**Background**

Electronics makers solder connectors, flexible circuits and leaded parts that a hot iron can't reach or would damage. They need a benchtop laser soldering robot that carries a laser spot, solder wire and flux to taught points. It stands in a laser-safe cabinet. We expect to build 150 a year. It is premium production equipment: precision and uptime come before price, but tooling must suit the small volume.

**Goals**

- Travel of 400 x 400 mm in plan and 100 mm in height, at up to 900, 900 and 400 mm/s.
- 15 kg of work and holders on the fixture surface, and 7 kg of tools on the head.
- Return to a taught point within 0.02 mm.
- A laser spot that can be set from 0.35 mm or finer up to at least 0.5 mm, with a camera view along the beam.
- Solder wire of 0.2 to 0.8 mm, and flux from a 10 ml Luer-lock syringe on the same joints.
- Work that lies flat, or stands on the customers' 55 mm high magnetic stands.
- Work with trailing leads can overhang at the right.

**Constraints**

- The base stands on 650 x 700 mm of bench. All moving parts stay within 900 x 900 mm and 1,000 mm high, not counting outside leads, the fibre and the fume hose.
- Mass up to 70 kg with tools and fixture.
- Mains 100 to 240 V, 200 W; compressed air at 5 bar.
- The laser unit supplies 45 W at 940 nm through a 0.2 mm fibre, NA 0.22, with an SMA 905 plug. The fibre comes from the cabinet's roof and must not be bent under 100 mm radius. The camera has a C-mount. The fume hose is 50 mm.
- Flux fumes, solder splashes and dropped clippings.
- A two-channel emergency stop; the head must not fall when power goes.

The designer's answer:

## What each axis has to move

- **Table (X):** 15 kg of work, a steel fixture plate of 410 x 410 x 5 mm (6.6 kg), and about 1.8 kg of saddle, table and guide blocks: 23.4 kg. The customers' magnetic stands call for steel, and count as work.
- **Beam (Y):** 7 kg of tools, about 5 kg of vertical unit and 1 kg of carriage: 13 kg.
- **Head (Z):** 7 kg of tools and about 2 kg of slide and plates: 9 kg, a hanging load of 88 N.

## Choices the limits settle

| Choice | Taken | Alternative | Why it loses |
|---|---|---|---|
| Frame | One column, cantilevered beam | Portal with two columns | The plate needs 410 + 2 x (43 gap + 88 column) = 672 mm, over the 650 mm allowed; the right side is closed |
| X and Y drive | Belt, 60 mm a turn: 900 rpm | Ball screw, 12 mm lead | 900 mm/s needs 4,500 rpm, too fast for a stepper |
| Z drive | Ball screw, 12 mm lead | The same belt drive | 0.5 N m x 2π / 0.06 m = 52 N, less than the 88 N that hangs |
| Base | Aluminium casting | Grey iron | Deck and walls weigh about 8 kg in aluminium; iron adds 14 kg, for 72 kg in all |

The table moves the work front to back, so the beam carries only Y and Z. The fixture plate sits 38 mm right of the table's middle and passes the column with a 43 mm gap; centred, it would have 5 mm.

## A column sized by sag, not strength

With the head at the right end, 13 kg acts 436 mm from the column and the 9 kg beam 226 mm from it: about 75 N m. The column is an 88 x 100 mm extrusion with 4 mm walls (I about 1.75 x 10⁶ mm⁴), so the sideways bending stress is 75,000 x 44 / 1.75 x 10⁶ = 1.9 MPa. Its bending under the 7 kg tool load lowers the head by M L / (E I) x lever = 0.04 mm. I estimate 0.09 mm with the beam and base included, still to be tested. Points are taught with the tools on.

Two deep girders cross the casting, one in front of the column and one under it. Dowels and four M8 screws hold each end of the column.

## Drives against loads

| Axis | Bought drive | Rated force | What it leaves |
|---|---|---|---|
| X | 60 mm stepper, 1.15 N m | 100 N | 100 / 23.4 = 4.3 m/s² before friction |
| Y | the same | 100 N | 100 / 13 = 7.7 m/s² |
| Z | 42 mm stepper, 0.5 N m | 200 N | 112 N above the weight: 112 / 9 = 12 m/s² before friction and the inertia of screw and rotor |

These forces hold at low speed and fall toward top speed. These three motors have encoders. A five-phase motor's full step is 60 / 500 = 0.12 mm on the belts, so 0.02 mm needs microstepping.

X and Y each run on one wide profile rail with two blocks. A second rail would need another seat milled parallel to the first. Z has one 15 mm rail. Each rail is pushed against a milled shoulder.

## Keeping solder off the rails

The X rail and belt lie in a trough under a 3 mm strip. The saddle passes 5 mm under the strip, rises 2 mm outside each edge, and carries the table 3 mm above it. The Y rail lies inside the beam, and two bars reach out through slots in its front.

## Beam, wire and flux at one joint

The fibre enters at the side. A 25 mm collimator and two 130 mm lenses (together about 70 mm) image it 70 / 25 = 2.8 times as large. A sliding shutter sets a 0.1 or 0.15 mm pinhole or an open hole under the fibre, for spots of 0.28, 0.42 or 0.56 mm. A half mirror turns the beam down, and the camera looks through it from above.

The feeder presses wire onto a grooved roller with about 10 N. At a friction of 0.3 the wire slips at 3 N, well below the motor's 0.15 / 0.007 = 21 N, so a jam doesn't stall it. A second roller with an encoder notices the slip.

The fitted needle has a 0.7 mm bore, which guides 0.6 mm wire closely, but leaves 0.2 mm wire 0.5 mm of play and stops 0.8 mm wire. A second needle with a 1 mm bore goes in the box for 0.8 mm wire; the model and its list of pieces have only the fitted one.

An air cylinder lowers the syringe by 50 mm. Raised, its tip stays 16.5 mm above the focus.

The focus travels from 62 to 162 mm above the plate, for boards on the stands. A second set of holes hangs the tools 70 mm lower, for flat work.

## Processes for 150 a year

| Pieces | Material | Process | What it asks of the shape |
|---|---|---|---|
| Base | Aluminium A356 | Sand casting, then milling | Draft, and 2.5 mm of stock on the seats |
| Column, beam, beam strip | 6063-T6 | Extrusion, then machining | Constant sections with metal for end threads |
| Saddle, table, carriage, Z plates, feeder | 6061-T6 | Milling | Pockets open to one side |
| Optical head's body, barrel, camera tube and nozzle | 6061-T6, black anodised | Milling, turning | Bores on common axes |
| Front and access panels, Z covers, motor box | Steel DC01 | Laser and bend | 1 and 1.5 mm sheet, inside radius of one thickness |
| Pan, rear panel | Galvanised DX51D | Laser and bend | The same |
| Cover strip, camera covers | 5052-H32 | Laser; covers bent | Flat blanks |
| Nose cheeks | PA12 | Powder printing | Little: no draft, as there is no mould |
| Rollers, studs, pins | Stainless 303 | Turning | Round profiles |
| Fixture plate | Steel S235 | Laser, drilling | Flat, threaded through |
| Keypad film, deck patch | PET | Laser | Adhesive back |

Rails, motors, brake, ball screw, belts, optics, cylinder, cable chain, supply, drivers and safety relay are bought. The controller and keypad boards are made to our own layout, on FR4.

## Leads, stop and supply

Leads and air tubes rise through the hollow column into a chain on the beam, then through a conduit to the tools, where loops pay out the Z stroke. The fibre hangs from the roof in bends of 105 mm radius.

A two-channel safety relay cuts the laser at once. The drives keep power for 0.5 s to brake; X needs 0.9 / 4.3 = 0.21 s at rated force, and 0.42 s if only half of it is left at speed. Then the Z brake shuts. It must hold 88 N x 0.012 / 2π = 0.17 N m.

The brake sits on the screw's lower end, under the foot plate. On the motor it would act through the belt, and a torn belt would drop the head. Twice the load is 2 x 0.17 = 0.34 N m, so it is rated for 0.4 N m; it takes 8 W to stay open.

## Assembly and service

1. Fit the X rail, drive and saddle to the casting, then the strip and table.
2. Bolt on column and beam; fit the Y rail, drive and carriage.
3. Hang the Z unit; lay the chain.
4. Mount the tools.
5. Add the hood, close the base with the pan and its electronics, then fit controller, nose and fixture. With the power on, focus the camera, and aim laser and needle.

The controller slides out at the front once the nose is off. The two cover glasses under the lenses sit in a drawer.

## Check against the brief

| Target | Verdict |
|---|---|
| 400 x 400 x 100 mm | Met, with 2 mm to the stops. The focus covers 348 x 385 mm of the plate |
| 900 / 900 / 400 mm/s | To be tested; full load and top speed won't go together. Unless full loads may run slower, the axes need motors that keep more force at speed; 100 N on both X and Y takes 2 x 100 x 0.9 = 180 W before losses, so 200 W may not be enough |
| 15 kg on the table | To be tested at the plate's right edge, where it twists the rail with 15 x 9.81 x 0.255 = 38 N m |
| 7 kg on the head | Force met at low speed; force at top speed and sag to be tested |
| 0.02 mm repeatability | To be tested; the encoders don't see belt stretch |
| Spot 0.35 to 0.5 mm, camera along the beam | Met by calculation: 0.28, 0.42 or 0.56 mm, seen through the half mirror |
| Wire 0.2 to 0.8 mm | Met for 0.6 mm through the fitted needle, and for 0.8 mm through the one in the box, with 1 - 0.8 = 0.2 mm to spare. Not shown for wire under 0.6 mm: at 0.2 mm it has more play than the finest spot is wide and may buckle in the guide tube, so it needs a finer needle and tube, whose bores have to be worked out |
| Flux on the same joints | Missed at the edges: only 295 x 370 mm takes both, as the syringe sits 105 mm right of the focus and 30 mm ahead. Unless that area is enough, it must move in to 105 - 53 = 52 mm and 30 - 15 = 15 mm; room beside the optical head has to be worked out |
| Flat and raised work | Met, by re-hanging the tools, with air tubes and lamp lead laid 70 mm longer for flat work: the focus then reaches 62 - 70 = -8 mm. A board on a stand and its rest lies at 55 + 7 + 1.6 = 63.6 mm, above the 62 mm needed |
| Overhang at the right | Met: no column stands there, and the beam is 540 - 166 = 374 mm above the plate |
| Base on 650 x 700 mm | Met: 584 x 635 mm for the base; plugs and leads reach further at front and rear |
| Moving space | Met: about 800 x 815 x 870 mm; the brake hangs under the Z unit and adds no height |
| 70 kg | Met by estimate: 58.5 kg |
| 200 W | Missed at full output: the supply can give 24 x 8.8 = 211 W, and draws more than that from the mains. The controller must keep X and Y from pulling hard together at speed, or you must allow more power; the draw over a work cycle is to be tested |
| Mains, air, fibre plug, camera, fume hose | Met: 100 to 240 V supply, 5 bar, SMA 905, C-mount, 50 mm collar |
| Fibre bends over 100 mm | To be tested over the travel; 105 mm as laid |
| Fumes, splashes, clippings | To be tested; the beam's two slots stay open, and so does the brake's 0.2 mm gap, where flux or a steel clipping drawn in by its magnets could weaken its hold on the head: the brake needs a closed cap, and the slots need brushes |
| Stop, no falling head | Two channels met; the brake acts on the screw itself, with 0.4 N m against the 0.17 N m that hangs. Its torque, and its catch of a moving head, to be tested |
| Cost | Not costed |
| Uptime | Not shown; the life of belts, screw, chain and leads has to be worked out |

Weak spots, all still open:

- The finest pinhole passes at most (0.1 / 0.2)² = 25 % of the light, 11 W; the other 34 W or more lands on the pinhole, whose heating needs a test. If its glue gets too hot, the disc must be clamped instead.
- The rubber stops suit slow overruns only. At top speed the loaded table brings 0.5 x 23.4 x 0.9² = 9.5 J, which calls for deeper ones; room for them beyond the travel has to be worked out.
- Supply, safety relay, drivers and valves are reached from below, so the robot must be tipped. As 58.5 kg could fall on someone, they must move to a tray that slides out at the rear, whose height under the girders and slack in the leads have to be worked out. The safety relay, 45 mm high, won't pass the 42 mm between the pan and the girder in front of the column, and must give way to a flatter one.
- Wipers are the rail blocks' only seals; blocks with side seals must be chosen.
- A Z belt that tears at work, with the brake open, still drops the head onto its stop, and the motor's encoder doesn't notice. The cabinet's door is shut then; opening it shuts the brake after 0.5 s. An encoder on the screw must notice the tear and have the brake shut at once.

The model that follows doesn't yet have the rear tray with its flatter safety relay, the brake's cap, the slots' brushes, the screw's encoder, the deeper stops, the side seals or the finer needle and tube, all of which hold up its release. Can you accept slower moves at full load, and flux on 295 x 370 mm only? If not, motors and syringe must change too; the model still has both as described above.

design.py (build123d, millimetres) builds the pieces and their assembly, and ends with product, the parts list, where each made piece names the folder of its shop programs. Part 1 of 6:

FILE: design.py
"""Benchtop laser soldering robot, 400 x 400 x 100 mm: table (X), cantilevered beam (Y) and vertical slide (Z)."""

import math
from collections import defaultdict
from contextlib import contextmanager
from functools import cache

from build123d import *


UP, DOWN, LEFT, RIGHT, FRONT, BACK = (0, 0, 1), (0, 0, -1), (-1, 0, 0), (1, 0, 0), (0, -1, 0), (0, 1, 0)
SIDES = (-1, 1)


def spots(way, points):
    """Places of holes and screws: each lies on a face that looks this way."""
    return [Plane(origin=point, z_dir=way).location for point in points]


def sunk(places, depth):
    """The same places, further down their holes."""
    return [place * Pos(0, 0, -depth) for place in places]


def flipped(places):
    """The same places, looking the other way."""
    return [place * Rot(180, 0, 0) for place in places]


def on(frame, places):
    """Places given in a unit's frame, as they lie in the frame round it."""
    return [frame * place for place in places]


# ---- Standard sizes
PITCH = {2.5: 0.45, 3: 0.5, 4: 0.7, 5: 0.8, 6: 1, 8: 1.25}  # ISO metric coarse
CLEARANCE = {2.5: 2.9, 3: 3.4, 4: 4.5, 5: 5.5, 6: 6.6, 8: 9}  # ISO 273 medium
COUNTERBORE = {2.5: 5.1, 3: 6.2, 4: 7.6, 5: 9.5, 8: 15}
KEY = {2.5: 2, 3: 2.5, 4: 3, 5: 4, 6: 5, 8: 6}
CLINCH_HOLE = {3: 4.2, 4: 5.4}
FINE_PITCH = 0.75
PANEL_T, COVER_T = 1.5, 1  # the two sheet thicknesses; bends have an inside radius of one thickness
SEAM = 0.6
DOWEL_D, TIGHT, SLIP = 4, -0.02, 0.02  # reamed seats: a dowel is pressed into one piece, and slides into the other
LEAD_IN, PILOT_UNDER = 0.5, 0.2  # the chamfer at a seat's mouth; how much smaller than its dowel a seat is drilled
BEARING_SEAT, JOURNAL = -0.01, 0.004  # N7 and k5
BUMPER_H = 4
SOCKET_REACH, PLUG_REACH = 4, 7  # how far a unit's socket and the plug in it stand out
OVERRUN = 2  # from each software limit to its rubber stop

# ---- Linear axis, the same for X and Y: x along the travel, y across it, z up from the rail's seat
STROKE = 400
AXIS_HALF = 263  # from the middle to each end wall
RAIL_L, RAIL_W, RAIL_H, RAIL_GRIP = 525, 37, 11, 5.7  # wide profile rail, size 21
RAIL_HOLES = spots(UP, [(-225 + 50 * k, 11 * s, 0) for k in range(10) for s in SIDES])
PAD_W, FLOOR, MOTOR_SEAT = 40, -6, -14
DATUM_W, DATUM_H = 5, 1.5  # the shoulder that each rail is pushed against
BLOCK_L, BLOCK_W, BLOCK_H, BLOCK_AT = 58.8, 54, 21, 30
BLOCK_HOLES = spots(UP, [(9.5 * a, 15.5 * b, BLOCK_H) for a in SIDES for b in SIDES])
CARRIAGE_SCREWS = [Pos(s * BLOCK_AT, 0, 0) * hole for s in SIDES for hole in BLOCK_HOLES]
CARRIAGE_HALF, CARRIAGE_GRIP = 57, 4.5
BELT_Y, PULLEY_AT, PULLEY_Z = 40, 231, 0.5
TEETH, BELT_PITCH, BELT_W, BELT_T = 20, 3, 12, 1  # S3M: 60 mm a turn
PULLEY_R, PULLEY_H, FLANGE_D, HUB_H = 9.17, 15, 23, 8
MOTOR_W, MOTOR_L, MOTOR_FLANGE, MOTOR_PILOT, MOTOR_SHAFT, SHAFT_L = 60, 57, 7, 36, 8, 24
MOTOR_HOLES = spots(DOWN, [(25 * a, 25 * b, 0) for a in SIDES for b in SIDES])  # 60 mm frame, 50 mm square
MOTOR = Pos(-PULLEY_AT, BELT_Y, MOTOR_SEAT)
MOTOR_SOCKET = Plane(origin=(MOTOR_W / 2 + 3, -3, 5 - MOTOR_L), x_dir=UP, z_dir=FRONT).location
IDLER = Pos(PULLEY_AT, BELT_Y, 0)
IDLER_SCREWS = spots(UP, [(17, y, 0) for y in (-7, 15)])
TENSION_Y, TENSION_Z, LUG = 4, 3, (18, 26)
STUD_D, IDLER_BEARING = 5, (5, 11, 5)
STUD_JOURNAL = -0.008  # g6: the idler's outer rings turn and are pressed in, its inner rings stand still and slide on
CLAMP_TEETH, CLAMP_FOOT, CLAMP_STEPS, CLAMP_PLATE_T = 10, -5, (1, 15), 2
CLAMP_HALF, CLAMP_SLOT = CLAMP_TEETH * BELT_PITCH / 2, 0.7  # an S3M belt's back is 0.8 to 1 thick, and is squeezed
TOOTH_GAP, TOOTH_DEPTH = 1.8, 1.1  # for teeth 1.95 wide and 1.14 high
CLAMP_FACE = BELT_Y + PULLEY_R
CLAMP_SCREWS = spots(UP, [(10 * s, BELT_Y + 4, BLOCK_H) for s in SIDES])
CLAMP_PLATE_SCREWS = spots(BACK, [(x * s, CLAMP_FACE + CLAMP_SLOT + CLAMP_PLATE_T, z) for x, z in ((5, 17.5), (9, -1.7)) for s in SIDES])
SENSOR, SENSOR_BASE = Pos(-168, 62, FLOOR), 2.5
SENSOR_SCREWS = spots(UP, [(9 * s, 0, 0) for s in SIDES])
SENSOR_SOCKET, SENSOR_LEAD = Plane(origin=(13, 0, 2.5), x_dir=BACK, z_dir=RIGHT).location, 27
FLAG, FLAG_H = Pos(32, 62, BLOCK_H), 18
FLAG_SCREWS = spots(DOWN, [(6 * s, -11, 0) for s in SIDES])

# ---- Base casting
BASE_W, BASE_FRONT, BASE_REAR, RIM, DECK = 584, 60, 635, 12, 128
WALL, CAST_STOCK, RIB_FOOT, DECK_EDGE = 6, 2.5, 96, 6
RIBS_X, RIBS_Y = -150, (160, 300, 470, 530)
CELL_CORNER, CELL_EDGE = 6.5, 3  # small fillets between the ribs keep their knots lean
GIRDERS_Y, GIRDER_T, GIRDER_FEET = RIBS_Y[-2:], 11, (54, 58)  # the ribs before and under the column are deep, and run from wall to wall under the trough
ARCH_HALF, ARCH_TOP = 255, 88  # openings in the front and rear walls
FOOT_BOSSES = spots(DOWN, [(278 * s, y, RIM) for s in SIDES for y in (90, 612)])
PAN_BOSSES = spots(DOWN, [(278 * s, y, RIM) for s in SIDES for y in (250, 430)])
DECK_HOLES = spots(UP, [(s * x, 272 + 61 * k, DECK) for s, count in ((-1, 3), (1, 5)) for x in (186, 268) for k in range(count)])
BLIND_DECK_HOLES = [hole for hole in DECK_HOLES if 0 < hole.position.X < 200]  # over the mains supply they end in closed bosses
OPEN_DECK_HOLES = [hole for hole in DECK_HOLES if hole not in BLIND_DECK_HOLES]
PATCH, PATCH_L, PATCH_W, PATCH_T = Pos(-231.5, 209, DECK), 105, 58, 0.5

# ---- X axis: cover strip, table and fixture
TABLE_X, TABLE_Y, AXIS_Y = 35, 277, 345
RAIL_OFFSET, TROUGH_HALF = 12, 58
X_AXIS = Plane(origin=(TABLE_X - RAIL_OFFSET, AXIS_Y, 109), x_dir=FRONT, z_dir=UP).location
X_CARRIAGE = X_AXIS * Pos(AXIS_Y - TABLE_Y, 0, 0)
STRIP_W, STRIP_SEAT, STRIP_TOP, STRIP_T = 146, 129, 150, 3
END_L, END_LIP, END_STEP, END_STEP_H = 20, 3, 1.5, 12
STRIP_ENDS = [Pos(TABLE_X, AXIS_Y, STRIP_SEAT) * Rot(0, 0, turn) * Pos(0, -AXIS_HALF, 0) for turn in (0, 180)]
END_H = STRIP_TOP - STRIP_SEAT
END_SCREWS = spots(UP, [(40 * s, -9, 0) for s in SIDES])
STRIP_SCREWS = spots(UP, [(65 * s, -9, END_H) for s in SIDES])
TABLE_W, TABLE_T, SADDLE_T, RISER_W, RISER_TOP = 170, 8, 12, 10, 44
TABLE = X_CARRIAGE * Pos(0, RAIL_OFFSET, RISER_TOP)
RISER_Y = (TABLE_W - RISER_W) / 2
TABLE_SCREWS = spots(UP, [(45 * a, RISER_Y * b, 0) for a in SIDES for b in SIDES])
TABLE_DOWELS = spots(UP, [(0, RISER_Y * s, 0) for s in SIDES])
FIXTURE_SCREWS = spots(UP, [(62 * a, 45 * b, TABLE_T) for a in SIDES for b in SIDES])
FIXTURE_W, FIXTURE_T, FIXTURE_SHIFT = 410, 5, 38
FIXTURE_TOP = TABLE.position.Z + TABLE_T + FIXTURE_T
FIXTURE_HOLES = [(-190 + 30 * k, y) for k in range(7) for y in (-104, -117)] + [(-82, y) for y in (-158, -139, -79)]
FIXTURE_HOLES += [(x, y) for x in (-190, 190) for y in (-158, 234)] + [(196, y) for y in (-140, 41, 216)] + [(81, 86)]
MAGNET_W, MAGNET_L, MAGNET_H, REST_W, REST_T, FINGER_T = 50, 58, 55, 58, 7, 3
MAGNETS = [Pos(x, y, FIXTURE_TOP) * Rot(0, 0, turn) for y, turn in ((193, 0), (383, 180)) for x in (5, 150)]
FINGER_Y, WORK_TOP = 17, FIXTURE_TOP + MAGNET_H + REST_T + 1.6  # a 1.6 mm board on the rests

# ---- Nose, keypad and ports
NOSE_HALF, CHEEK_T, NOSE_DEPTH, CREASE, SLOPE = 272, 8, 59.5, 85, 30
NOSE_TOP = CREASE + NOSE_DEPTH * math.tan(math.radians(SLOPE))
NOSE_FLANGE, FLANGE_SCREW_Y, NOSE_LIP = 22, 14, 15
NOSE_DOWELS = spots(FRONT, [(x, NOSE_DEPTH - PANEL_T, 102) for x in (-258, -60, 200)])  # they carry the nose's upper edge
ACCESS_X, ACCESS_TOP, DRAWER_DEPTH = (1, 243), 76, 156
ACCESS_SCREWS = spots(UP, [(x, 40, RIM + PANEL_T) for x in (-8, 215)])  # reached from above when the nose is off
CHEEK_SCREWS = {s: spots((s, 0, 0), [(s * (NOSE_HALF + CHEEK_T), 14, z) for z in (36, 66)]) for s in SIDES}
EAR_Y, EAR_Z, EAR_HALF = 41, 26, 10  # one screw through each cheek holds the nose to an ear of the pan
NOSE_SCREWS = [spot for s in SIDES for spot in spots((s, 0, 0), [(s * (NOSE_HALF + CHEEK_T), EAR_Y, EAR_Z)])]
KEYPAD = Pos(-243, 0, CREASE) * Rot(SLOPE, 0, 0) * Pos(0, 7, 0)  # the film's lower left corner
FILM_L, FILM_W, FILM_T, KEYPAD_DEPTH, BOARD_T = 133, 55, 0.5, 8, 1.6
DISPLAYS, DISPLAY_L, DISPLAY_W = [(x, 39.5) for x in (34.5, 79.5, 113)], 22.5, 12
KEYS, KEY_W = [(42, 23.5), (42, 8.5)] + [(70 + 13 * k, 8.5) for k in range(5)], 10
LAMPS = [(27, 23.5), (27, 8.5)] + [(65 + 17.5 * k, 22) for k in range(4)]
KEYPAD_POSTS = [(12, 30), (56, 16), (57, 44), (91, 22), (127, 22)]
KEYPAD_BOARD, KEYPAD_PLUG = (4, 135, 0, 51), (12, 20)
USB_X, LAN_X, USB_SIZE, LAN_SIZE = 21, 45.5, (15, 7.5), (17, 14)  # from the controller board's left edge
DSUB_W, DSUB_H, JACK_SPAN, JACK_H = 41, 10, 47, 5  # D-sub 25
FRONT_SOCKETS = [Plane(origin=(212, 0, z), x_dir=RIGHT, z_dir=FRONT).location for z in (64, 46, 28)]
JACKS = spots(UP, [(s * JACK_SPAN / 2, 0, 0) for s in SIDES])
PLUG_L, PLUG_FLANGE = 42, 14

# ---- Bottom pan, rear panel and what they carry
PAN_HALF, PAN_Z, REAR_Y, REAR_HALF, REAR_TOP = 288, RIM - PANEL_T, 625, 262, 93
REAR_NUTS = spots(UP, [(x, REAR_Y - FLANGE_SCREW_Y, RIM + PANEL_T) for x in (-240, -20, 240)])
SUPPLY, SUPPLY_SIZE = Pos(190, 420, RIM), (115, 215, 30)
SUPPLY_HOLES = spots(DOWN, [(25 * a, 75 * b, 0) for a in SIDES for b in SIDES])
SAFETY, SAFETY_SIZE = Pos(195, 235, RIM), (112, 76, 45)
SAFETY_HOLES = spots(DOWN, [(40 * s, 0, 0) for s in SIDES])
DRIVERS = [Pos(-120, 220 + 62 * k, RIM) for k in range(4)]
DRIVER_HOLES = spots(DOWN, [(36 * s, 0, 0) for s in SIDES])
VALVES, VALVE_X, SUPPLY_PORT_X = Pos(-90, 530, RIM), (-18, -6, 6, 18), (-14, 18)  # the last valve has a supply of its own
VALVE_HOLES = spots(DOWN, [(28 * s, 0, 0) for s in SIDES])
POST_H = 25
CONTROLLER, CONTROLLER_SIZE = Pos(3, 3, RIM + POST_H), (170, 150)
CONTROLLER_POSTS = [(6, 28), (68, 28), (164, 28), (6, 144), (85, 100), (164, 144)]
SOCKET_PEGS = {3.25: [(LAN_X + 5.7 * s, 8.9) for s in SIDES], 1.6: [(LAN_X + 7.75 * s, 12) for s in SIDES], 2.3: [(USB_X + 6.6 * s, 8.3) for s in SIDES]}
CONTROLLER_PLUGS = {  # the first pin of each, on the board
    **{f"driver {k + 1}": (12, 131 - 22 * k) for k in range(4)}, "keypad": (22, 52), "supply": (143, 141), "drive contact": (35, 127), "safety relay": (132, 104),
    **{name: (20 + 16 * k, 141) for k, name in enumerate(("Y encoder", "Y sensor", "Z encoder", "Z sensor", "wire encoder", "X encoder", "X sensor"))},
    **{name: (x, 126) for name, x in (("brake", 45), ("lamp", 54), ("reed switches", 63), ("valves", 76), ("fan", 91))},
    **{f"socket {k + 1}": (160, 52 + 19 * k) for k in range(5)}}
EARTH = Pos(245, 570, PAN_Z)
INLET, FAN = (Plane(origin=(x, REAR_Y, 52), x_dir=LEFT, z_dir=BACK).location for x in (222, 140))
AIR_INLETS = [Plane(origin=(VALVES.position.X + x, REAR_Y, 30), x_dir=LEFT, z_dir=BACK).location for x in SUPPLY_PORT_X]
REAR_SOCKETS = [Plane(origin=(-170, REAR_Y, z), x_dir=LEFT, z_dir=BACK).location for z in (38, 64)]
INLET_SCREWS = spots(UP, [(0, 20 * s, 0) for s in SIDES])
FAN_SCREWS = spots(UP, [(25 * a, 25 * b, 0) for a in SIDES for b in SIDES])
INLET_SIZE, INLET_FLANGE, AIR_INLET_D = (48, 28), 6.5, 14
SWITCH_BOX = Pos(410, -60, 0)

# ---- Column and beam
COLUMN_W, COLUMN_D, COLUMN_WALL, COLUMN_FOOT, COLUMN_L = 88, 100, 4, 130, 410
COLUMN = Pos(-219, 539, COLUMN_FOOT)
COLUMN_BOLTS = [(24 * a, 38 * b) for b in SIDES for a in SIDES]
COLUMN_DOWELS, COLUMN_DOWEL_D, COLUMN_GRIP = [(0, 40 * s) for s in SIDES], 6, 24
SLOT_Y = 22  # T-slots for M4 square nuts
Y_AXIS = Plane(origin=(7, 525, 576), x_dir=RIGHT, z_dir=FRONT).location
Y_CARRIAGE = Y_AXIS * Pos(-STROKE / 2, 0, 0)
BEAM_LOW, BEAM_HIGH, BEAM_BACK, BEAM_FACE = -36, 76, -64, 40
BEAM_FLOOR_T, BEAM_ROOF_T, BEAM_WALL = 8, 5, 4
LOW_SLOT, HIGH_SLOT = (-21, -11), (60, 70)
BEAM_SEAT = Y_AXIS.inverse() * COLUMN * Pos(0, 0, COLUMN_L)  # the column's top, as the beam has it
CAP_T, CAP_GRIP = 16, 10
CAP_SCREWS = [(-18, -10), (56, -10)]
BEAM_STRIP_SCREWS = [(y, BEAM_FACE - 3.5) for y in (0, 49)]
BUMPER_AT = (22, BLOCK_H + 5)
Y_PLATE_T, SPACER_H, SPACER_W, Z_SHIFT = 10, 13, 8, 11
SPACER_Y, Z_BOLT_X = (sum(LOW_SLOT) / 2, sum(HIGH_SLOT) / 2), 40
KEY_HOLE_D = 19
BOX_X, BOX_DEPTH = (-AXIS_HALF - CAP_T, -177), 46
BOX_POSTS = spots(DOWN, [(x, -14, BEAM_BACK) for x in (-252, -196)])

# ---- Cable chain
LINK_PITCH, LINK_H, LINK_W, BEND_LINKS, LOWER_LINKS, UPPER_LINKS = 30, 36, 36, 8, 7, 9
LINK_TURN, LINK_BACK, LINK_MOST = 180 / BEND_LINKS, 10, 36
TRAY_T, TRAY_W, TRAY_X = 6, 35, (-155, 268)
CHAIN_Y, BEAM_TOP = 551, Y_AXIS.position.Z + BEAM_HIGH
CHAIN_START = Vector(-115, CHAIN_Y, BEAM_TOP + TRAY_T + LINK_H / 2)
CHAIN_END_SCREWS = [(26, 8 * s) for s in SIDES]
TRAY_SCREWS = spots(UP, [(x, CHAIN_Y, BEAM_TOP) for x in (-90, 80, 250)])
GUIDE, GUIDE_L = Pos(210, CHAIN_Y - LINK_W / 2 - 1, BEAM_TOP), 53
GUIDE_SCREWS = spots(UP, [(18 * s, -13, 0) for s in SIDES])
CHAIN_HOLE = Pos(-172, CHAIN_Y + 4, BEAM_TOP)


def link_angles(travel=0):
    """How each link is turned when the Y carriage has run so far."""
    first = LOWER_LINKS - 1 + travel / 2 / LINK_PITCH
    return [LINK_TURN * min(max(k - first, 0), BEND_LINKS) for k in range(LOWER_LINKS + BEND_LINKS - 1 + UPPER_LINKS)]


LINKS, CHAIN_END = [], CHAIN_START
for turn in link_angles():
    LINKS.append(Pos(CHAIN_END) * Rot(0, -turn, 0))
    CHAIN_END = (LINKS[-1] * Pos(LINK_PITCH, 0, 0)).position

# ---- Z unit: its origin is the middle of the frame's lower front edge
Z_UNIT = Pos(Y_CARRIAGE.position.X + Z_SHIFT, 471, 543)
Z_STROKE, Z_HALF, Z_FRAME_T, Z_FRAME_H, Z_FRONT, Z_REAR, Z_TOP, Z_REAR_FOOT = 100, 58, 10, 244, -53, 60, 295, 125
Z_BOLT_Z = [Y_AXIS.position.Z + y - Z_UNIT.position.Z for y in SPACER_Y]
Z_BOLTS = spots(FRONT, [(Z_BOLT_X * s, 0, z) for z in Z_BOLT_Z for s in SIDES])
Z_DOWELS = spots(FRONT, [(0, 0, z) for z in Z_BOLT_Z])
Z_RAIL = Plane(origin=(-12, 0, 130), x_dir=UP, z_dir=FRONT).location
Z_RAIL_L, Z_RAIL_W, Z_RAIL_H, Z_BLOCK_L, Z_BLOCK_W, Z_BLOCK_H = 226, 15, 12.5, 57, 34, 24  # profile rail, size 15
Z_RAIL_HOLES = spots(UP, [(-90 + 60 * k, 0, 0) for k in range(4)])
Z_BLOCKS = [Z_RAIL * Pos(x, 0, 0) for x in (16.5, 79.5)]
Z_BLOCK_HOLES = spots(UP, [(13 * a, 13 * b, Z_BLOCK_H) for a in SIDES for b in SIDES])
SLIDE_W, SLIDE_T, SLIDE_FOOT, SLIDE_TOP = 42, 10, -102, 238
SLIDE_X, SLIDE_FACE = Z_RAIL.position.X, -Z_BLOCK_H - SLIDE_T
RAM_T, RAM_TOP = 26, 190  # from its upper guide block down, the slide is a thick ram
RAM_FACE = -Z_BLOCK_H - RAM_T
SCREW_X, SCREW_Y, SCREW_LEAD = 33, -21, 12
SCREW_AXIS = Pos(SCREW_X, SCREW_Y, 0)
NUT_Z, NUT_BLOCK_H, NUT_D, NUT_FLANGE = 198, 24, 24, 5
NUT_SCREWS = spots(DOWN, [(17 * s, 0, NUT_Z) for s in SIDES])
TONGUE_T = 10
TONGUE_SCREWS = spots(FRONT, [(x, SLIDE_FACE, NUT_Z + NUT_BLOCK_H / 2) for x in (SLIDE_X - 13, SLIDE_X, SLIDE_X + 13)])
TOP_PLATE_T, FOOT_PLATE_T, MOTOR_WEB = 14, 12, 4
PLATE_TOP = Z_FRAME_H + TOP_PLATE_T
THRUST_BEARING, END_BEARING = (10, 22, 6), (8, 16, 5)
THRUST_PROUD = 0.3  # the pair stands out of its seat, so that the retainer clamps its outer rings
THRUST_TOP = PLATE_TOP + THRUST_PROUD
COLLAR_H, RETAINER_T, Z_PULLEY_Z, Z_BELT_SPAN = 3, 2, 267, 66
Z_MOTOR = Pos(0, SCREW_Y + math.sqrt(Z_BELT_SPAN**2 - SCREW_X**2), PLATE_TOP - MOTOR_WEB)
Z_MOTOR_W, Z_MOTOR_L, Z_MOTOR_SHAFT = 42, 60, 5
Z_MOTOR_SOCKET = Plane(origin=(-Z_MOTOR_W / 2 - 3, 0, 10 - Z_MOTOR_L), x_dir=BACK, z_dir=UP).location
BRAKE_D, BRAKE_L, BRAKE_GAP, BRAKE_SHAFT, ARMATURE_L = 40, 24, 0.2, 6, 12  # on the screw's lower end, so that once shut it holds the head even if the belt is torn
BRAKE_SCREWS = spots(DOWN, [(17, 0, -BRAKE_L)] + [(-8.5, 14.7 * s, -BRAKE_L) for s in SIDES])
BRAKE_LOCK = spots(RIGHT, [(7, 0, -BRAKE_L - 8)])
BRAKE_LEAD = Vector(-42.5, -7, 148)  # where its lead comes through the frame, and turns down to the foot plate
Z_MOTOR_HOLES = spots(UP, [(15.5 * a, 15.5 * b, 0) for a in SIDES for b in SIDES])  # 42 mm frame, 31 mm square
RETAINER_SCREWS = spots(UP, [(15 * s, 0, 0) for s in SIDES])
TOP_PLATE_SCREWS = spots(UP, [(x, Z_FRAME_T / 2, Z_FRAME_H) for x in (-45, 0, 45)])
FOOT_PLATE_SCREWS = spots(BACK, [(50 * s, Z_FRAME_T, FOOT_PLATE_T / 2) for s in SIDES])
TOP_PLATE_DOWELS = spots(UP, [(22 * s, Z_FRAME_T / 2, Z_FRAME_H) for s in SIDES])
FOOT_PLATE_DOWELS = spots(BACK, [(35 * s, 0, FOOT_PLATE_T / 2) for s in SIDES])
END_BEARING_Z, END_FLOAT = 6.5, 0.5
Z_SENSOR = Plane(origin=(-52, 0, 219), x_dir=DOWN, z_dir=FRONT).location
Z_FLAG = Z_SENSOR * Pos(0, 0, Z_BLOCK_H) * Rot(0, 0, 180)
Z_COVER_SCREWS = [spot for s in SIDES for spot in spots((s, 0, 0), [(s * Z_HALF, Z_FRAME_T / 2 - 1, z) for z in (35, 120, 192)])]
Z_HOOD_SCREWS = [spot for s in SIDES for spot in spots((s, 0, 0), [(s * Z_HALF, y, Z_FRAME_H + TOP_PLATE_T / 2) for y in (20, 40)])]
SHELF_SCREWS = spots(BACK, [(35 * s, Z_REAR - COVER_T, Z_FRAME_H + TOP_PLATE_T / 2) for s in SIDES])
SHELF_T, SHELF_Z = 2, CHAIN_END.Z - LINK_H / 2 - Z_UNIT.position.Z
MOVING_END = Pos(CHAIN_END) * Rot(0, 0, 180)
SHELF_HOLES = on(Z_UNIT.inverse() * MOVING_END, spots(UP, [(x, y, -LINK_H / 2) for x, y in CHAIN_END_SCREWS]))
GLAND, GLAND_D, ELBOW_Z, ELBOW_R, ELBOW_L = Pos(-8, -8, Z_TOP) * Rot(0, 0, 16), 20, 18, 14, 22

# ---- Tool: its origin is the laser's focus, 60 mm under the lower lens
TOOL = Pos(-184, 365, 328)
PLATE_Y, PLATE_T = 35, 6
SPACER_BACK = Z_UNIT.position.Y + RAM_FACE - TOOL.position.Y
TOOL_X = Z_UNIT.position.X + SLIDE_X - TOOL.position.X
TOOL_SCREWS = spots(FRONT, [(TOOL_X + 12 * s, PLATE_Y, z) for z in (123, 168) for s in SIDES])
TOOL_DOWELS = spots(FRONT, [(TOOL_X, PLATE_Y, z) for z in (123, 168)])
DOWEL_FLOAT = 1.5  # the lower dowel places the tool plate; the upper one only clocks it, in a slot that is this much longer than wide
TOOL_DROP = 70  # a second set of holes hangs the tools this much lower, for work that lies on the fixture plate itself
TOOL_PLATE_OUTLINE = [(-115, 129), (-32, 129), (-32, 113), (21, 113), (21, 139), (104, 139), (104, 191), (63, 191), (63, 254), (45, 254), (45, 191),
                      (11, 191), (11, 248), (-31, 248), (-31, 191), (-98, 191), (-98, 252), (-129, 252), (-129, 205), (-121, 191), (-121, 138)]
BODY_HALF, BODY_Z, BODY_TOP, BODY_BORE, MIRROR_Z = 21, 90, 137, 30, 104
BRACKET_TOP = 262
BRACKET_SCREWS = spots(FRONT, [(14 * s, PLATE_Y, z) for z in (148, 183) for s in SIDES])
BODY_SCREWS = spots(BACK, [(16.5 * s, BODY_HALF, z) for z in (98, 120) for s in SIDES])
BARREL_LOCK, TUBE_LOCK = (spots(FRONT, [(0, -BODY_HALF, z)]) for z in (95, 124))
BARREL_PIN, BARREL_PIN_L = spots(BACK, [(0, BODY_HALF, BARREL_LOCK[0].position.Z)]), 10  # clocks the half mirror, and is shut in by the bracket
FOCAL, LENS_D, LENS_EDGE, UPPER_LENS_Z, BEAM_D = 60, 20, 2, 84, 14
LENS_F, COLLIMATOR_F, COLLIMATOR_D, COLLIMATOR_CONIC = 130, 25, 12.5, -0.58  # the lenses image a 0.2 mm, NA 0.22 fibre 2.8 times as large
COLLIMATOR_Z, FIBRE_Z = 111.3, 136  # the collimator's shoulder, and the fibre's end in its focus
FIBRE_BEND = 105  # the radius of the fibre's bends
RELAY_F, RELAY_D, RELAY_T, RELAY_Z, RELAY_LEDGE = 120, 22, 4, 115.5, 1  # the camera's lens lies on a ledge in the head body
TUBE_Z, FOCUS_TRAVEL = 119.5, 2.5  # the camera tube slides this far each way, to focus the camera on the laser's spot
TUBE_COLLAR_Z = BODY_TOP + FOCUS_TRAVEL
NOSE_D, BARREL_Z, BARREL_D, RING_Z, RING_TOP, LENS_THREAD = 38, 56, 33, 64, 84, 22
HOUSING_Z, DRAWER_W, DRAWER_T, GLASS_D, GLASS_T = 39, 22, 5, 18, 1.5
DRAWER_END, DRAWER_KEY, DRAWER_R = 12, 1, 6.5  # the slot's end stops the drawer with its glasses on the beam; a ledge lets it in one way up only
HOUSING_SCREWS = spots(DOWN, [(14.5 * s, 6 * s, BARREL_Z) for s in SIDES])
DRAWER_LOCK = spots(RIGHT, [(NOSE_D / 2, 0, BARREL_Z - DRAWER_T / 2)])
GAS_PORT = spots(BACK, [(0, NOSE_D / 2, 47.5)])
NOZZLE_Z, NOZZLE_THREAD, NOZZLE_BORE = 16, 16, 6
FIBRE_X, SIDE_L, SIDE_GRIP, SIDE_HALF, SIDE_Z, SIDE_TOP, SIDE_BORE = -38, 30, 25, 15, 92, 137, 12.5
SIDE_SCREWS = spots(LEFT, [(-BODY_HALF, 10.5 * s, 121 + 6 * s) for s in SIDES])
SOCKET_SCREWS = spots(UP, [(9 * s, 0, 0) for s in SIDES])
SOCKET_D, SOCKET_T, SMA_D = 23, 3, 6.35  # SMA 905, 1/4-36
SHUTTER_W, SHUTTER_T, SHUTTER_STEP, SHUTTER_GAP = 9, 5, 6, 0.1
SHUTTER_Z = FIBRE_Z - SHUTTER_GAP - SHUTTER_T
SHUTTER_LOCK = spots(LEFT, [(-BODY_HALF - SIDE_L, -9, SHUTTER_Z + SHUTTER_T / 2)])
PINHOLES, PINHOLE_D, PINHOLE_T = {-1: 0.1, 1: 0.15}, 5, 0.2  # spots of 0.3 and 0.4; the open hole between them gives 0.55
PRISM, MIRROR_BORE, MIRROR_RING, MIRROR_GAP, MIRROR_CAP_T = 12, 18, 1.5, 1.2, 3
MIRROR_SCREWS = [Pos(FIBRE_X, 0, SIDE_Z) * Rot(0, 0, 30 + 120 * k) * Pos(12, 0, 0) * Rot(180, 0, 0) for k in range(3)]
CAMERA_Z, CAMERA_L, C_MOUNT = 213, 45, 25.4  # C-mount, 1 inch x 32
CAMERA_COVER_Y, CAMERA_COVER_Z = -39, (138, 198, 266)
LID_PLUG = Pos(-4, -24, CAMERA_COVER_Z[2])
CAMERA_COVER_SCREWS = [[spot for s in SIDES for spot in spots((s, 0, 0), [(s * BODY_HALF, 28, z) for z in pair])] for pair in ((159, 172), (212, 250))]
ROD_D, ROD_L, LAMP_ROD, NEEDLE_ROD, THUMB_AT = 5, 95, (-18, -37), (-57, -18), (-68, -18)
EAR_T, ADJUSTER_TOP, NEEDLE_ANGLE, SWIVEL_DROP, ROD_SEAT = 6, 98, 32, 16, 9
ADJUSTER_HALF, ADJUSTER_TRAVEL, ADJUSTER_SCREW_L = 12, 2, 45  # the block floats on a spring under its screw's head, and goes this far up or down
ADJUSTER_DOWELS = spots(UP, [((THUMB_AT[0] + NEEDLE_ROD[0]) / 2, NEEDLE_ROD[1] + 8 * s, RING_Z + EAR_T) for s in SIDES])
LIFT_D, LIFT_WIRE, LIFT_L, LIFT_FREE = 7, 0.8, 14, 22  # that spring, 13 to 22 N
SWIVEL = Pos(*NEEDLE_ROD, -NEEDLE_ROD[0] * math.tan(math.radians(NEEDLE_ANGLE)))
RING_LOCKS = spots(RIGHT, [(22, 0, 74)]) + spots(FRONT, [(0, -22, 74)])
LAMP_LOCK = spots(FRONT, [(LAMP_ROD[0], LAMP_ROD[1] - 7, RING_TOP - 4)])
ADJUSTER_LOCK = spots(FRONT, [(NEEDLE_ROD[0], NEEDLE_ROD[1] - ADJUSTER_HALF, 80)])
LAMP_Z = 42

# ---- Wire feeder: its origin is on the wire's line, at the foot of the body
FEEDER = TOOL * Pos(-91, -37, 189)
FEEDER_X, FEEDER_Y, FEEDER_H, FACE_T, POCKET_FLOOR = (-24, 19), (-6, 16), 61, 2, 9
ROLLER_D, ROLLER_W, ROLLER_Z, ROLLER_BORE, PINCH_BEARING = 14, 5, (39, 14), 4, (4, 13, 5)
ROLLERS = [Plane(origin=(ROLLER_D / 2, 0, z), x_dir=RIGHT, z_dir=FRONT).location for z in ROLLER_Z]
PINCHERS = [Plane(origin=(-PINCH_BEARING[1] / 2, 0, z), x_dir=RIGHT, z_dir=FRONT).location for z in ROLLER_Z]
FEED_MOTOR_HOLES = spots(UP, [(0, 8.5 * s, 0) for s in SIDES])
FACE_SCREWS = {x: spots(FRONT, [(x, FEEDER_Y[0], z) for z in heights]) for x, heights in ((-19.5, (4, 56)), (15, (4, sum(ROLLER_Z) / 2, 56)))}
FEEDER_BAR_W = 12
FEEDER_BAR_SCREWS = spots(BACK, [(FEEDER_X[0] + FEEDER_BAR_W / 2, TOOL.position.Y + PLATE_Y - FEEDER.position.Y, z) for z in (16, 43)])
POCKET_X, POCKET_Z, POCKET_R, PINCH_TRAVEL = -16, (6, 47), 4.5, 2
SPRING_Z, SPRING_X, SPRING_L, SPRING_D, SPRING_WIRE, SPRING_FREE = sum(ROLLER_Z) / 2, -19, 13, 4.6, 0.7, 17.5  # 10 N on each roller
WIRE_D, GROOVE_W, GROOVE_DEPTH = 0.6, 0.8, 0.1  # even 0.2 mm wire stands out of the groove, and lifts the pinch roller
TAB_X, TAB_HALF, TAB_REACH = (-12, -7), 2.5, 8  # pushed to the left, the tab opens both nips for threading
BRIDGE_HALF, BRIDGE_TIP, GUIDE_X, GUIDE_D, GUIDE_MOUTH = 4, 3.5, 0.4, 1.5, 4  # between the nips the wire runs through the pinch slide, so that thin wire can't buckle
OUTLET_L, OUTLET_SEAT, GUIDE_TUBE_D, WIRE_WAY = 25, 9, 3.2, 1.8
FERRULE_OUT, FERRULE_END, FERRULE_CRIMP = 5, 44, 14
OUTLET_LOCK = spots(RIGHT, [(5, 0, -17)])
FEED_SOCKET = Plane(origin=(0, 12.5, -50), x_dir=RIGHT, z_dir=BACK).location
WIRE_ENCODER_SOCKET = Plane(origin=(8, 0, -28), x_dir=UP, z_dir=RIGHT).location
SPOOL_X, SPOOL_Z, SPOOL_D, SPOOL_L, SPOOL_BORE, SPINDLE_COLLAR, SPOOL_PLAY = -122, 317, 68, 55, 20, 16, 0.5
SPOOL = Plane(origin=(SPOOL_X, PLATE_Y + PLATE_T, SPOOL_Z), x_dir=RIGHT, z_dir=FRONT).location
ARM_SCREWS = spots(BACK, [(SPOOL_X, PLATE_Y + PLATE_T, z) for z in (222, 242)])

# ---- Syringe slide: its origin is the middle of the cylinder's lower face
CYLINDER = TOOL * Pos(86, 8, 72)
CYLINDER_W, CYLINDER_D, CYLINDER_L, GUIDE_SPAN, SYRINGE_STROKE, END_PLATE = 58, 26, 86, 44, 50, 9
CYLINDER_SCREWS = spots(FRONT, [(11.5 * s, CYLINDER_D / 2, z) for z in (29, 48) for s in SIDES])
CYLINDER_PORTS = spots(FRONT, [(-12, -CYLINDER_D / 2, z) for z in (16, 72)])
MOUNT_T, MOUNT_TOP = PLATE_Y + TOOL.position.Y - CYLINDER.position.Y - CYLINDER_D / 2, 135
MOUNT_SCREWS = spots(FRONT, [(8 * s, CYLINDER_D / 2 + MOUNT_T, 104) for s in SIDES])
SWITCH_PLUG = Pos(9, (CYLINDER_D + MOUNT_T) / 2, MOUNT_TOP)
HOLDER_T, HOLDER_BACK, SYRINGE, SYRINGE_D = 8, 12, (19, -38), 19
HOLDER_SCREWS = spots(DOWN, [(8 * s, 0, -END_PLATE) for s in SIDES])
COLLAR_WALL, COLLAR_TOP, COLLAR_FLOOR, COLLAR_SLIT, COLLAR_LUG = 3, 0, 1.5, 3.4, (19, 7)  # a slit collar grips the barrel, which stands on its floor
SYRINGE_FOOT = -END_PLATE - HOLDER_T + COLLAR_FLOOR
HOLDER_LOCK = spots(FRONT, [(SYRINGE[0] + 15, SYRINGE[1] - COLLAR_LUG[1], (SYRINGE_FOOT + COLLAR_TOP) / 2)])

# ---- Fume hood
HOOD, HOOD_COLLAR = Pos(40, 619, 446), 50  # the middle of its collar
HOOD_ROD, HOOD_ROD_D, HOOD_ROD_L = Pos(103, 578, Y_AXIS.position.Z + BEAM_LOW), 8, 115
HOOD_ROD_SEAT, HOOD_ROD_LOCK = 12, spots(BACK, [(HOOD_ROD.position.X, Y_AXIS.position.Y - BEAM_BACK, HOOD_ROD.position.Z + BEAM_FLOOR_T / 2)])
HOOD_ROD_WALL = HOOD_ROD_LOCK[0].position.Y - HOOD_ROD.position.Y - HOOD_ROD_D / 2
HOOD_BAR_D, HOOD_BAR_L, HOOD_BAR_X, HOOD_BAR_NECK, CROSS_W = 10, 100, 38, 6.4, 16
CROSS = Pos(HOOD_ROD.position.X, HOOD_ROD.position.Y, HOOD.position.Z)
GRIP_AT, GRIP_L = 44, 42
CROSS_SPAN = HOOD.position.Y - HOOD_ROD.position.Y


# ==== Features
def block(x0, x1, y0, y1, z0, z1, mode=Mode.ADD):
    with Locations(((x0 + x1) / 2, (y0 + y1) / 2, (z0 + z1) / 2)):
        Box(abs(x1 - x0), abs(y1 - y0), abs(z1 - z0), mode=mode)


def peg(d, z0, z1, at=(Location(),), mode=Mode.ADD):
    with Locations(*[place * Pos(0, 0, (z0 + z1) / 2) for place in at]):
        Cylinder(d / 2, abs(z1 - z0), mode=mode)


def holes(places, d, depth, start=0):
    peg(d, -start, -depth, places, Mode.SUBTRACT)


def clear(places, m, depth):
    """Clearance holes for screws of size m."""
    holes(places, CLEARANCE[m], depth)


def counterbored(places, m, depth, grip):
    """Holes for cap screws whose heads bear on the last grip of the depth."""
    clear(places, m, depth)
    holes(places, COUNTERBORE[m], depth - grip)


def countersunk(places, m, depth):
    """Holes for ISO 10642 screws."""
    clear(places, m, depth)
    with Locations(*places):
        Cone(m / 2, 1.12 * m, 0.62 * m, align=(Align.CENTER, Align.CENTER, Align.MAX), mode=Mode.SUBTRACT)


def tap_drill(m):
    return round(m - PITCH[m] + 0.001, 1 if m > 3 else 2)


def tapped(places, m, depth):
    """Blind threads; the drill goes three pitches deeper."""
    holes(places, m, depth)
    holes(places, tap_drill(m), depth + 3 * PITCH[m])


def lead_in(places, d):
    with Locations(*places):
        Cone(d / 2, d / 2 + LEAD_IN, LEAD_IN, align=(Align.CENTER, Align.CENTER, Align.MAX), mode=Mode.SUBTRACT)


def dowel_holes(places, depth, d=DOWEL_D):
    """Holes that slide over dowels, which come in at these places."""
    holes(places, d + SLIP, depth)
    lead_in(places, d + SLIP)


def dowel_slots(places, depth):
    """Upright slots that slide over dowels, which come in at these places."""
    for place in places:
        face = Plane(origin=place.position, x_dir=UP, z_dir=-Plane(place).z_dir)
        with BuildSketch(face) as slot:
            SlotCenterToCenter(DOWEL_FLOAT, DOWEL_D + SLIP)
        with BuildSketch(face) as mouth:
            SlotCenterToCenter(DOWEL_FLOAT, DOWEL_D + SLIP + 2 * LEAD_IN)
        extrude(slot.sketch, depth, mode=Mode.SUBTRACT)
        extrude(mouth.sketch, LEAD_IN, taper=45, mode=Mode.SUBTRACT)


def dowel_seats(places, depth, through=0, d=DOWEL_D, fit=TIGHT):
    """Seats that are reamed only so far that a dowel's chamfer stops it at this depth; the drill goes on."""
    holes(places, d + fit, depth - 0.3)
    holes(places, d - PILOT_UNDER, through or depth + 1.5)
    lead_in(places, d + fit)


def plugged(place, w, h, body=1):
    """A unit's socket, with the keyed plug of its lead in it."""
    with Locations(place):
        block(-w / 2, w / 2, -h / 2, h / 2, -body, SOCKET_REACH)
        block(0.8 - w / 2, w / 2 - 0.8, 0.8 - h / 2, h / 2 - 0.8, 0, PLUG_REACH)
        block(-1, 1, 0, h / 2, 0, PLUG_REACH)


def outline(plane, points, radius=0, inner=None):
    """A polygon with round corners; inner: another radius for the hollow ones."""
    with BuildSketch(plane) as sketch:
        Polygon(*points, align=None)
        corners = [Vector(p) for p in points]
        turns = [(b - a).cross(c - b).Z for a, b, c in zip(corners[-1:] + corners, corners, corners[1:] + corners[:1])]
        area = sum(a.cross(b).Z for a, b in zip(corners, corners[1:] + corners[:1]))
        for corner, turn in zip(corners, turns):
            if r := inner if inner and turn * area < 0 else radius:
                fillet(sketch.vertices().sort_by_distance(corner)[0], r)
    return sketch.sketch


def rounded(plane, x0, x1, y0, y1, radius):
    return outline(plane, [(x0, y0), (x1, y0), (x1, y1), (x0, y1)], radius)


def slab(x0, x1, y0, y1, z0, z1, radius, mode=Mode.ADD):
    """A block with round upright corners."""
    extrude(rounded(Plane.XY.offset(z0), x0, x1, y0, y1, radius), z1 - z0, dir=UP, mode=mode)


def turned(points, mode=Mode.ADD):
    """Revolves a half section, given as (radius, z), about Z."""
    revolve(outline(Plane.XZ, points), Axis.Z, mode=mode)


def folded(plane, points, t, start, end):
    """A bent strip from start to end along the plane's normal; the metal lies to the left of the points."""
    line = [Vector(p) for p in points]
    normals = [Vector(0, 0, 1).cross(b - a).normalized() for a, b in zip(line, line[1:])]
    other = [p + (a + b) * (t / (1 + a.dot(b))) for p, a, b in zip(line, normals[:1] + normals, normals + normals[-1:])]
    with BuildSketch(plane.offset(start)) as section:
        Polygon(*[(p.X, p.Y) for p in line + other[::-1]], align=None)
        for p, q, a, b in zip(line[1:], other[1:], normals, normals[1:]):
            outer, inner = (p, q) if a.cross(b).Z > 0 else (q, p)
            fillet(section.vertices().sort_by_distance(inner)[0], t)
            fillet(section.vertices().sort_by_distance(outer)[0], 2 * t)
    extrude(section.sketch, end - start, dir=plane.z_dir)


def windows(places, length, width, depth, radius=0.5):
    for place in places:
        extrude(rounded(Plane(place), -length / 2, length / 2, -width / 2, width / 2, radius), depth, dir=-Plane(place).z_dir, mode=Mode.SUBTRACT)


def hexagon(flats, z0, z1, mode=Mode.ADD):
    with BuildSketch(Plane.XY.offset(z0)) as sketch:
        RegularPolygon(flats / 2, 6, major_radius=False)
    extrude(sketch.sketch, z1 - z0, dir=UP, mode=mode)


def flat_spots(points, z=0):
    return spots(UP, [(x, y, z) for x, y in points])


def drafted(x0, x1, y0, y1, z0, z1, radius, edge=0, draft=1.5):
    """A block that narrows from z0 to z1, as a pattern's pockets and pads do."""
    with BuildPart() as part:
        with BuildSketch(Plane(origin=((x0 + x1) / 2, (y0 + y1) / 2, z0), x_dir=RIGHT, z_dir=UP if z1 > z0 else DOWN)):
            RectangleRounded(x1 - x0, y1 - y0, radius)
        extrude(amount=abs(z1 - z0), taper=draft)
        if edge:
            fillet(part.edges().group_by(Axis.Z)[-1 if z1 > z0 else 0], edge)
    return part.part


def axis_holes(frame):
    """What a bed takes of its linear axis: rail, motor, idler and home sensor."""
    web = FLOOR - MOTOR_SEAT
    holes(on(frame, RAIL_HOLES), 4, -MOTOR_SEAT + 3)
    holes(on(frame * MOTOR, MOTOR_HOLES), 4, -MOTOR_SEAT)
    holes([frame * MOTOR * Pos(0, 0, web)], MOTOR_PILOT + 0.2, web)
    holes(sunk(on(frame * IDLER, IDLER_SCREWS), -FLOOR), 4, web)
    holes(on(frame * SENSOR, SENSOR_SCREWS), 3, web)
    holes([frame * SENSOR * Pos(SENSOR_LEAD, 0, 0)], 8.5, web)  # for the sensor's plug


def carriage_holes(t):
    """What a carriage of this thickness takes: guide blocks, belt clamp and home flag."""
    counterbored(sunk(CARRIAGE_SCREWS, -t), 5, t, CARRIAGE_GRIP)
    counterbored(sunk(CLAMP_SCREWS, -t), 3, t, CARRIAGE_GRIP)
    holes(on(FLAG, FLAG_SCREWS), 3, t)


# ==== Base
def base_outside():
    return drafted(-BASE_W / 2, BASE_W / 2, BASE_FRONT, BASE_REAR, RIM - CAST_STOCK, DECK, 12, DECK_EDGE, 1)


def base_casting():
    """The base as it leaves the sand, with stock on its rim and seats."""
    half, rim, seat = BASE_W / 2, RIM - CAST_STOCK, X_AXIS.position.Z
    x0, x1, y0, y1 = -half + WALL, half - WALL, BASE_FRONT + WALL, BASE_REAR - WALL
    left, right, front, rear = TABLE_X - TROUGH_HALF, TABLE_X + TROUGH_HALF, AXIS_Y - AXIS_HALF, AXIS_Y + AXIS_HALF
    rail, column, motor = X_AXIS.position.X, COLUMN.position, (X_AXIS * MOTOR).position
    rows = (y0 - 0.5, *RIBS_Y, y1 + 0.5)
    with BuildPart() as part:
        add(base_outside())
        add(drafted(x0, x1, y0, y1, rim, RIB_FOOT, 10), mode=Mode.SUBTRACT)
        for a, b in ((x0, RIBS_X - 0.5), (RIBS_X + 0.5, left - 3), (right + 3, x1)):  # the cells between the ribs
            for c, d in zip(rows, rows[1:]):
                add(drafted(a, b, c + 0.5, d - 0.5, rim, DECK - WALL, CELL_CORNER, CELL_EDGE), mode=Mode.SUBTRACT)
        arch = outline(Plane.XZ, [(-ARCH_HALF - 3, 0), (ARCH_HALF + 3, 0), (ARCH_HALF, ARCH_TOP), (-ARCH_HALF, ARCH_TOP)], 4)
        extrude(arch, BASE_REAR + 1, dir=BACK, mode=Mode.SUBTRACT)
        for x, y, _ in (boss.position for boss in FOOT_BOSSES + PAN_BOSSES):
            add(drafted(x - 11, x + 11, y - 10, y + 10, DECK - WALL + 1, rim, 3, draft=1))
        for y, foot in zip(GIRDERS_Y, GIRDER_FEET):
            add(drafted(x0 - 2, x1 + 2, y - GIRDER_T / 2, y + GIRDER_T / 2, DECK - WALL + 0.5, foot, 2, draft=1))
        with Locations(*sunk(BLIND_DECK_HOLES, WALL + 8)):
            Cone(5, 6.5, 9, align=(Align.CENTER, Align.CENTER, Align.MIN))
        with Locations(*[(column.X + x, column.Y + y, COLUMN_FOOT - COLUMN_GRIP - CAST_STOCK) for x, y in COLUMN_BOLTS]):
            Cone(9, 11, COLUMN_GRIP - 3, align=(Align.CENTER, Align.CENTER, Align.MIN))
        add(drafted(column.X - COLUMN_W / 2 - 1, column.X + COLUMN_W / 2 + 1, column.Y - COLUMN_D / 2 - 1, column.Y + COLUMN_D / 2 + 1, DECK - 1, COLUMN_FOOT + CAST_STOCK, 7, draft=3))
        add(drafted(TABLE_X - STRIP_W / 2, TABLE_X + STRIP_W / 2, front - END_L + 6, rear + END_L - 2, DECK - 1, STRIP_SEAT + CAST_STOCK, 4, draft=3))
        add(drafted(motor.X - 32, motor.X + 32, motor.Y - 32, motor.Y + 32, RIB_FOOT + 1, motor.Z - CAST_STOCK, 5, draft=3))
        inside = (front + CAST_STOCK, rear - CAST_STOCK)
        add(drafted(left + CAST_STOCK, right - CAST_STOCK, *inside, STRIP_SEAT + 4, seat + 2 * DATUM_H, 12, 3), mode=Mode.SUBTRACT)
        for a, b in ((left + 6, rail - RAIL_W / 2 - DATUM_W - CAST_STOCK), (rail + PAD_W / 2 + CAST_STOCK, right - 6)):
            add(drafted(a, b, front + 10, rear - 10, seat + 4, seat + FLOOR + CAST_STOCK, 6, 3), mode=Mode.SUBTRACT)
    return part.part


def base_cuts():
    """The milled pockets of the base, as (x0, x1, y0, y1, floor): trough, the channels beside the rail, opening in the deck."""
    left, right, ends = TABLE_X - TROUGH_HALF, TABLE_X + TROUGH_HALF, (AXIS_Y - AXIS_HALF, AXIS_Y + AXIS_HALF)
    rail, seat, patch = X_AXIS.position.X, X_AXIS.position.Z, PATCH.position
    return [(left, right, *ends, seat), (left, rail - RAIL_W / 2 - DATUM_W, *ends, seat + FLOOR), (rail + PAD_W / 2, right, *ends, seat + FLOOR),
            (patch.X - 36, patch.X + 40, patch.Y - 18, patch.Y + 18, DECK - WALL - 1)]


BASE_CORNER, DATUM_HALF = 8.5, AXIS_HALF - 20
BASE_CABLE_D, BASE_CABLE_Y = 32, 14  # the leads rise into the column behind the rear girder
X_TENSION = Plane(origin=(X_AXIS * IDLER * Pos(AXIS_Y - PULLEY_AT - BASE_FRONT - 2, TENSION_Y, TENSION_Z)).position, z_dir=FRONT).location

@cache
def make_base():
    column, motor = COLUMN.position, (X_AXIS * MOTOR).position
    with BuildPart() as part:
        add(base_casting())
        split(bisect_by=Plane.XY.offset(RIM))
        block(TABLE_X - STRIP_W, TABLE_X + STRIP_W, 0, BASE_REAR, STRIP_SEAT, DECK + 10, Mode.SUBTRACT)
        block(-BASE_W / 2, RIBS_X, column.Y - COLUMN_D, BASE_REAR, COLUMN_FOOT, DECK + 10, Mode.SUBTRACT)
        block(motor.X - 34, motor.X + 34, motor.Y - 34, motor.Y + 34, motor.Z - 5, motor.Z, Mode.SUBTRACT)
        for x0, x1, y0, y1, floor in base_cuts():
            slab(x0, x1, y0, y1, floor, DECK + 5, BASE_CORNER, Mode.SUBTRACT)
        with Locations(X_AXIS):
            block(-DATUM_HALF, DATUM_HALF, -RAIL_W / 2 - DATUM_W, -RAIL_W / 2, 0, DATUM_H)
        axis_holes(X_AXIS)
        tapped([hole for hole in on(X_AXIS, RAIL_HOLES) if abs(hole.position.Y - GIRDERS_Y[0]) < GIRDER_T], 4, 3 - MOTOR_SEAT)  # this pair ends in the front girder
        bolts = on(COLUMN, flat_spots(COLUMN_BOLTS))
        clear(bolts, 8, COLUMN_GRIP)
        holes(bolts, 20, COLUMN_GRIP + 5, COLUMN_GRIP)
        dowel_seats(on(COLUMN, flat_spots(COLUMN_DOWELS)), 7, COLUMN_FOOT - DECK + WALL, COLUMN_DOWEL_D)
        holes([COLUMN * Pos(0, BASE_CABLE_Y, 0)], BASE_CABLE_D, COLUMN_FOOT - DECK + WALL)
        holes(OPEN_DECK_HOLES, 4, WALL)
        tapped(BLIND_DECK_HOLES, 4, 8)
        holes(NOSE_DOWELS, COLUMN_DOWEL_D + TIGHT, 14)
        tapped([end * screw for end in STRIP_ENDS for screw in END_SCREWS], 4, 10)
        tapped(FOOT_BOSSES + PAN_BOSSES, 5, 13)
        holes(sunk([X_TENSION], -1), CLEARANCE[4], 24)
        with Locations(X_TENSION * Pos(0, 0, 1)):
            Cone(2, 5.48, 3.48, align=(Align.CENTER, Align.CENTER, Align.MAX), mode=Mode.SUBTRACT)
    return part.part


def make_deck_patch():
    """Black film over the opening for a tip cleaner's lines."""
    x, y = PATCH_L / 2, PATCH_W / 2
    with BuildPart() as part:
        extrude(outline(Plane.XY, [(-x, -y), (x - 20, -y), (x - 20, -y - 5), (x, -y - 5), (x, y), (-x, y)], 1), PATCH_T)
    return part.part


def under_pan(places):
    return spots(DOWN, [(p.position.X, p.position.Y, PAN_Z) for p in places])


def pan_screws():
    """Screws that pass the pan from below, by size."""
    return {5: under_pan(FOOT_BOSSES + PAN_BOSSES), 4: under_pan(REAR_NUTS + on(SUPPLY, SUPPLY_HOLES) + on(SAFETY, SAFETY_HOLES)),
            3: under_pan([driver * hole for driver in DRIVERS for hole in DRIVER_HOLES] + on(VALVES, VALVE_HOLES))}


def make_pan():
    nose = NOSE_HALF + CHEEK_T - 2
    with BuildPart() as part:
        side = [(nose, 4), (nose, BASE_FRONT + 4), (PAN_HALF, BASE_FRONT + 14), (PAN_HALF, BASE_REAR - 6)]
        extrude(outline(Plane.XY.offset(PAN_Z), side + [(-x, y) for x, y in side[::-1]], 5), PANEL_T, dir=UP)
        for s in SIDES:
            block(s * (NOSE_HALF - 3 * PANEL_T), s * PAN_HALF, EAR_Y - EAR_HALF - 2, EAR_Y + EAR_HALF + 2, PAN_Z, RIM, Mode.SUBTRACT)
            ear = [(s * (NOSE_HALF - 10), PAN_Z), (s * NOSE_HALF, PAN_Z), (s * NOSE_HALF, EAR_Z + 9)]
            folded(Plane.XZ.offset(-EAR_Y), ear[::s], PANEL_T, -EAR_HALF, EAR_HALF)
        holes(sunk(NOSE_SCREWS, CHEEK_T) + under_pan(ACCESS_SCREWS), CLINCH_HOLE[4], PANEL_T)
        for m, places in pan_screws().items():
            clear(places, m, PANEL_T)
        holes([EARTH * Pos(0, 0, PANEL_T)], 4, PANEL_T)
        with BuildSketch(Plane.XY.offset(PAN_Z)):  # air inlets
            with Locations((-225, 300)), GridLocations(0, 12, 1, 20):
                SlotOverall(60, 4)
        extrude(amount=PANEL_T, mode=Mode.SUBTRACT)
    return part.part


def dsub_cutouts(places):
    windows(places, DSUB_W + 0.4, DSUB_H + 0.4, PANEL_T, 2)
    holes([place * jack for place in places for jack in JACKS], 3.1, PANEL_T)


def make_front_panel():
    t = PANEL_T
    with BuildPart() as part:
        folded(Plane.YZ, [(NOSE_DEPTH, NOSE_TOP - NOSE_LIP), (NOSE_DEPTH, NOSE_TOP), (0, CREASE), (0, RIM), (NOSE_FLANGE, RIM)], t, -NOSE_HALF, NOSE_HALF)
        for x, y, z in (dowel.position for dowel in NOSE_DOWELS):
            extrude(rounded(Plane.XZ.offset(-y), x - 10, x + 10, z - 8, z + 9, 3), t, dir=BACK)
        clear(NOSE_DOWELS, COLUMN_DOWEL_D, t)
        for s in SIDES:  # a tab at each end takes the cheek
            block(s * (NOSE_HALF - 3 * t), s * NOSE_HALF, 0, t, 26, 76, Mode.SUBTRACT)
            tab = [(s * (NOSE_HALF - 10), 0), (s * NOSE_HALF, 0), (s * NOSE_HALF, NOSE_FLANGE)]
            folded(Plane.XY, tab[::s], t, 26 + t, 76 - t)
            holes(sunk(CHEEK_SCREWS[s], CHEEK_T), CLINCH_HOLE[3], t)
        block(*ACCESS_X, 0, NOSE_FLANGE, RIM, ACCESS_TOP, Mode.SUBTRACT)
        windows(on(KEYPAD, [Pos(x, y) for x, y in DISPLAYS]), DISPLAY_L + 1, DISPLAY_W + 1, t)
        windows(on(KEYPAD, [Pos(x, y) for x, y in KEYS]), KEY_W + 1, KEY_W + 1, t, 1.5)
        holes(on(KEYPAD, flat_spots(LAMPS)), 2.6, t)
        holes(on(KEYPAD, flat_spots(KEYPAD_POSTS)), CLINCH_HOLE[3], t)
    return part.part


def make_access_panel():
    """Its floor slides on the pan, and brings the controller board out with it."""
    with BuildPart() as part:
        folded(Plane.YZ, [(0, ACCESS_TOP - SEAM / 2), (0, RIM), (DRAWER_DEPTH, RIM)], PANEL_T, ACCESS_X[0] + SEAM, ACCESS_X[1] - SEAM)
        x, y, _ = ACCESS_SCREWS[0].position
        slab(x - 8, ACCESS_X[0] + 8, y - 10, y + 10, RIM, RIM + PANEL_T, 3)
        clear(ACCESS_SCREWS, 4, PANEL_T)
        holes(on(CONTROLLER, flat_spots(CONTROLLER_POSTS, PANEL_T - POST_H)), CLINCH_HOLE[3], PANEL_T)
        for x, (width, height) in ((USB_X, USB_SIZE), (LAN_X, LAN_SIZE)):
            mouth = (CONTROLLER * Pos(x, -CONTROLLER.position.Y, BOARD_T + height / 2)).position
            windows([Plane(origin=mouth, x_dir=RIGHT, z_dir=FRONT).location], width + 1.5, height + 1.5, PANEL_T)
        dsub_cutouts(FRONT_SOCKETS)
    return part.part


def make_rear_panel():
    with BuildPart() as part:
        folded(Plane.YZ, [(REAR_Y - NOSE_FLANGE, RIM), (REAR_Y, RIM), (REAR_Y, REAR_TOP)], PANEL_T, -REAR_HALF, REAR_HALF)
        holes(REAR_NUTS, CLINCH_HOLE[4], PANEL_T)
        windows([INLET], INLET_SIZE[0] + 0.6, INLET_SIZE[1] + 0.6, PANEL_T)
        clear(on(INLET, INLET_SCREWS), 3, PANEL_T)
        clear(on(FAN, FAN_SCREWS), 4, PANEL_T)
        for k in range(-3, 4):  # the fan's grille
            windows([FAN * Pos(0, 7 * k, 0)], 54 - 2 * k * k, 4.5, PANEL_T, 2)
        holes(AIR_INLETS, AIR_INLET_D + 0.3, PANEL_T)
        dsub_cutouts(REAR_SOCKETS)
    return part.part
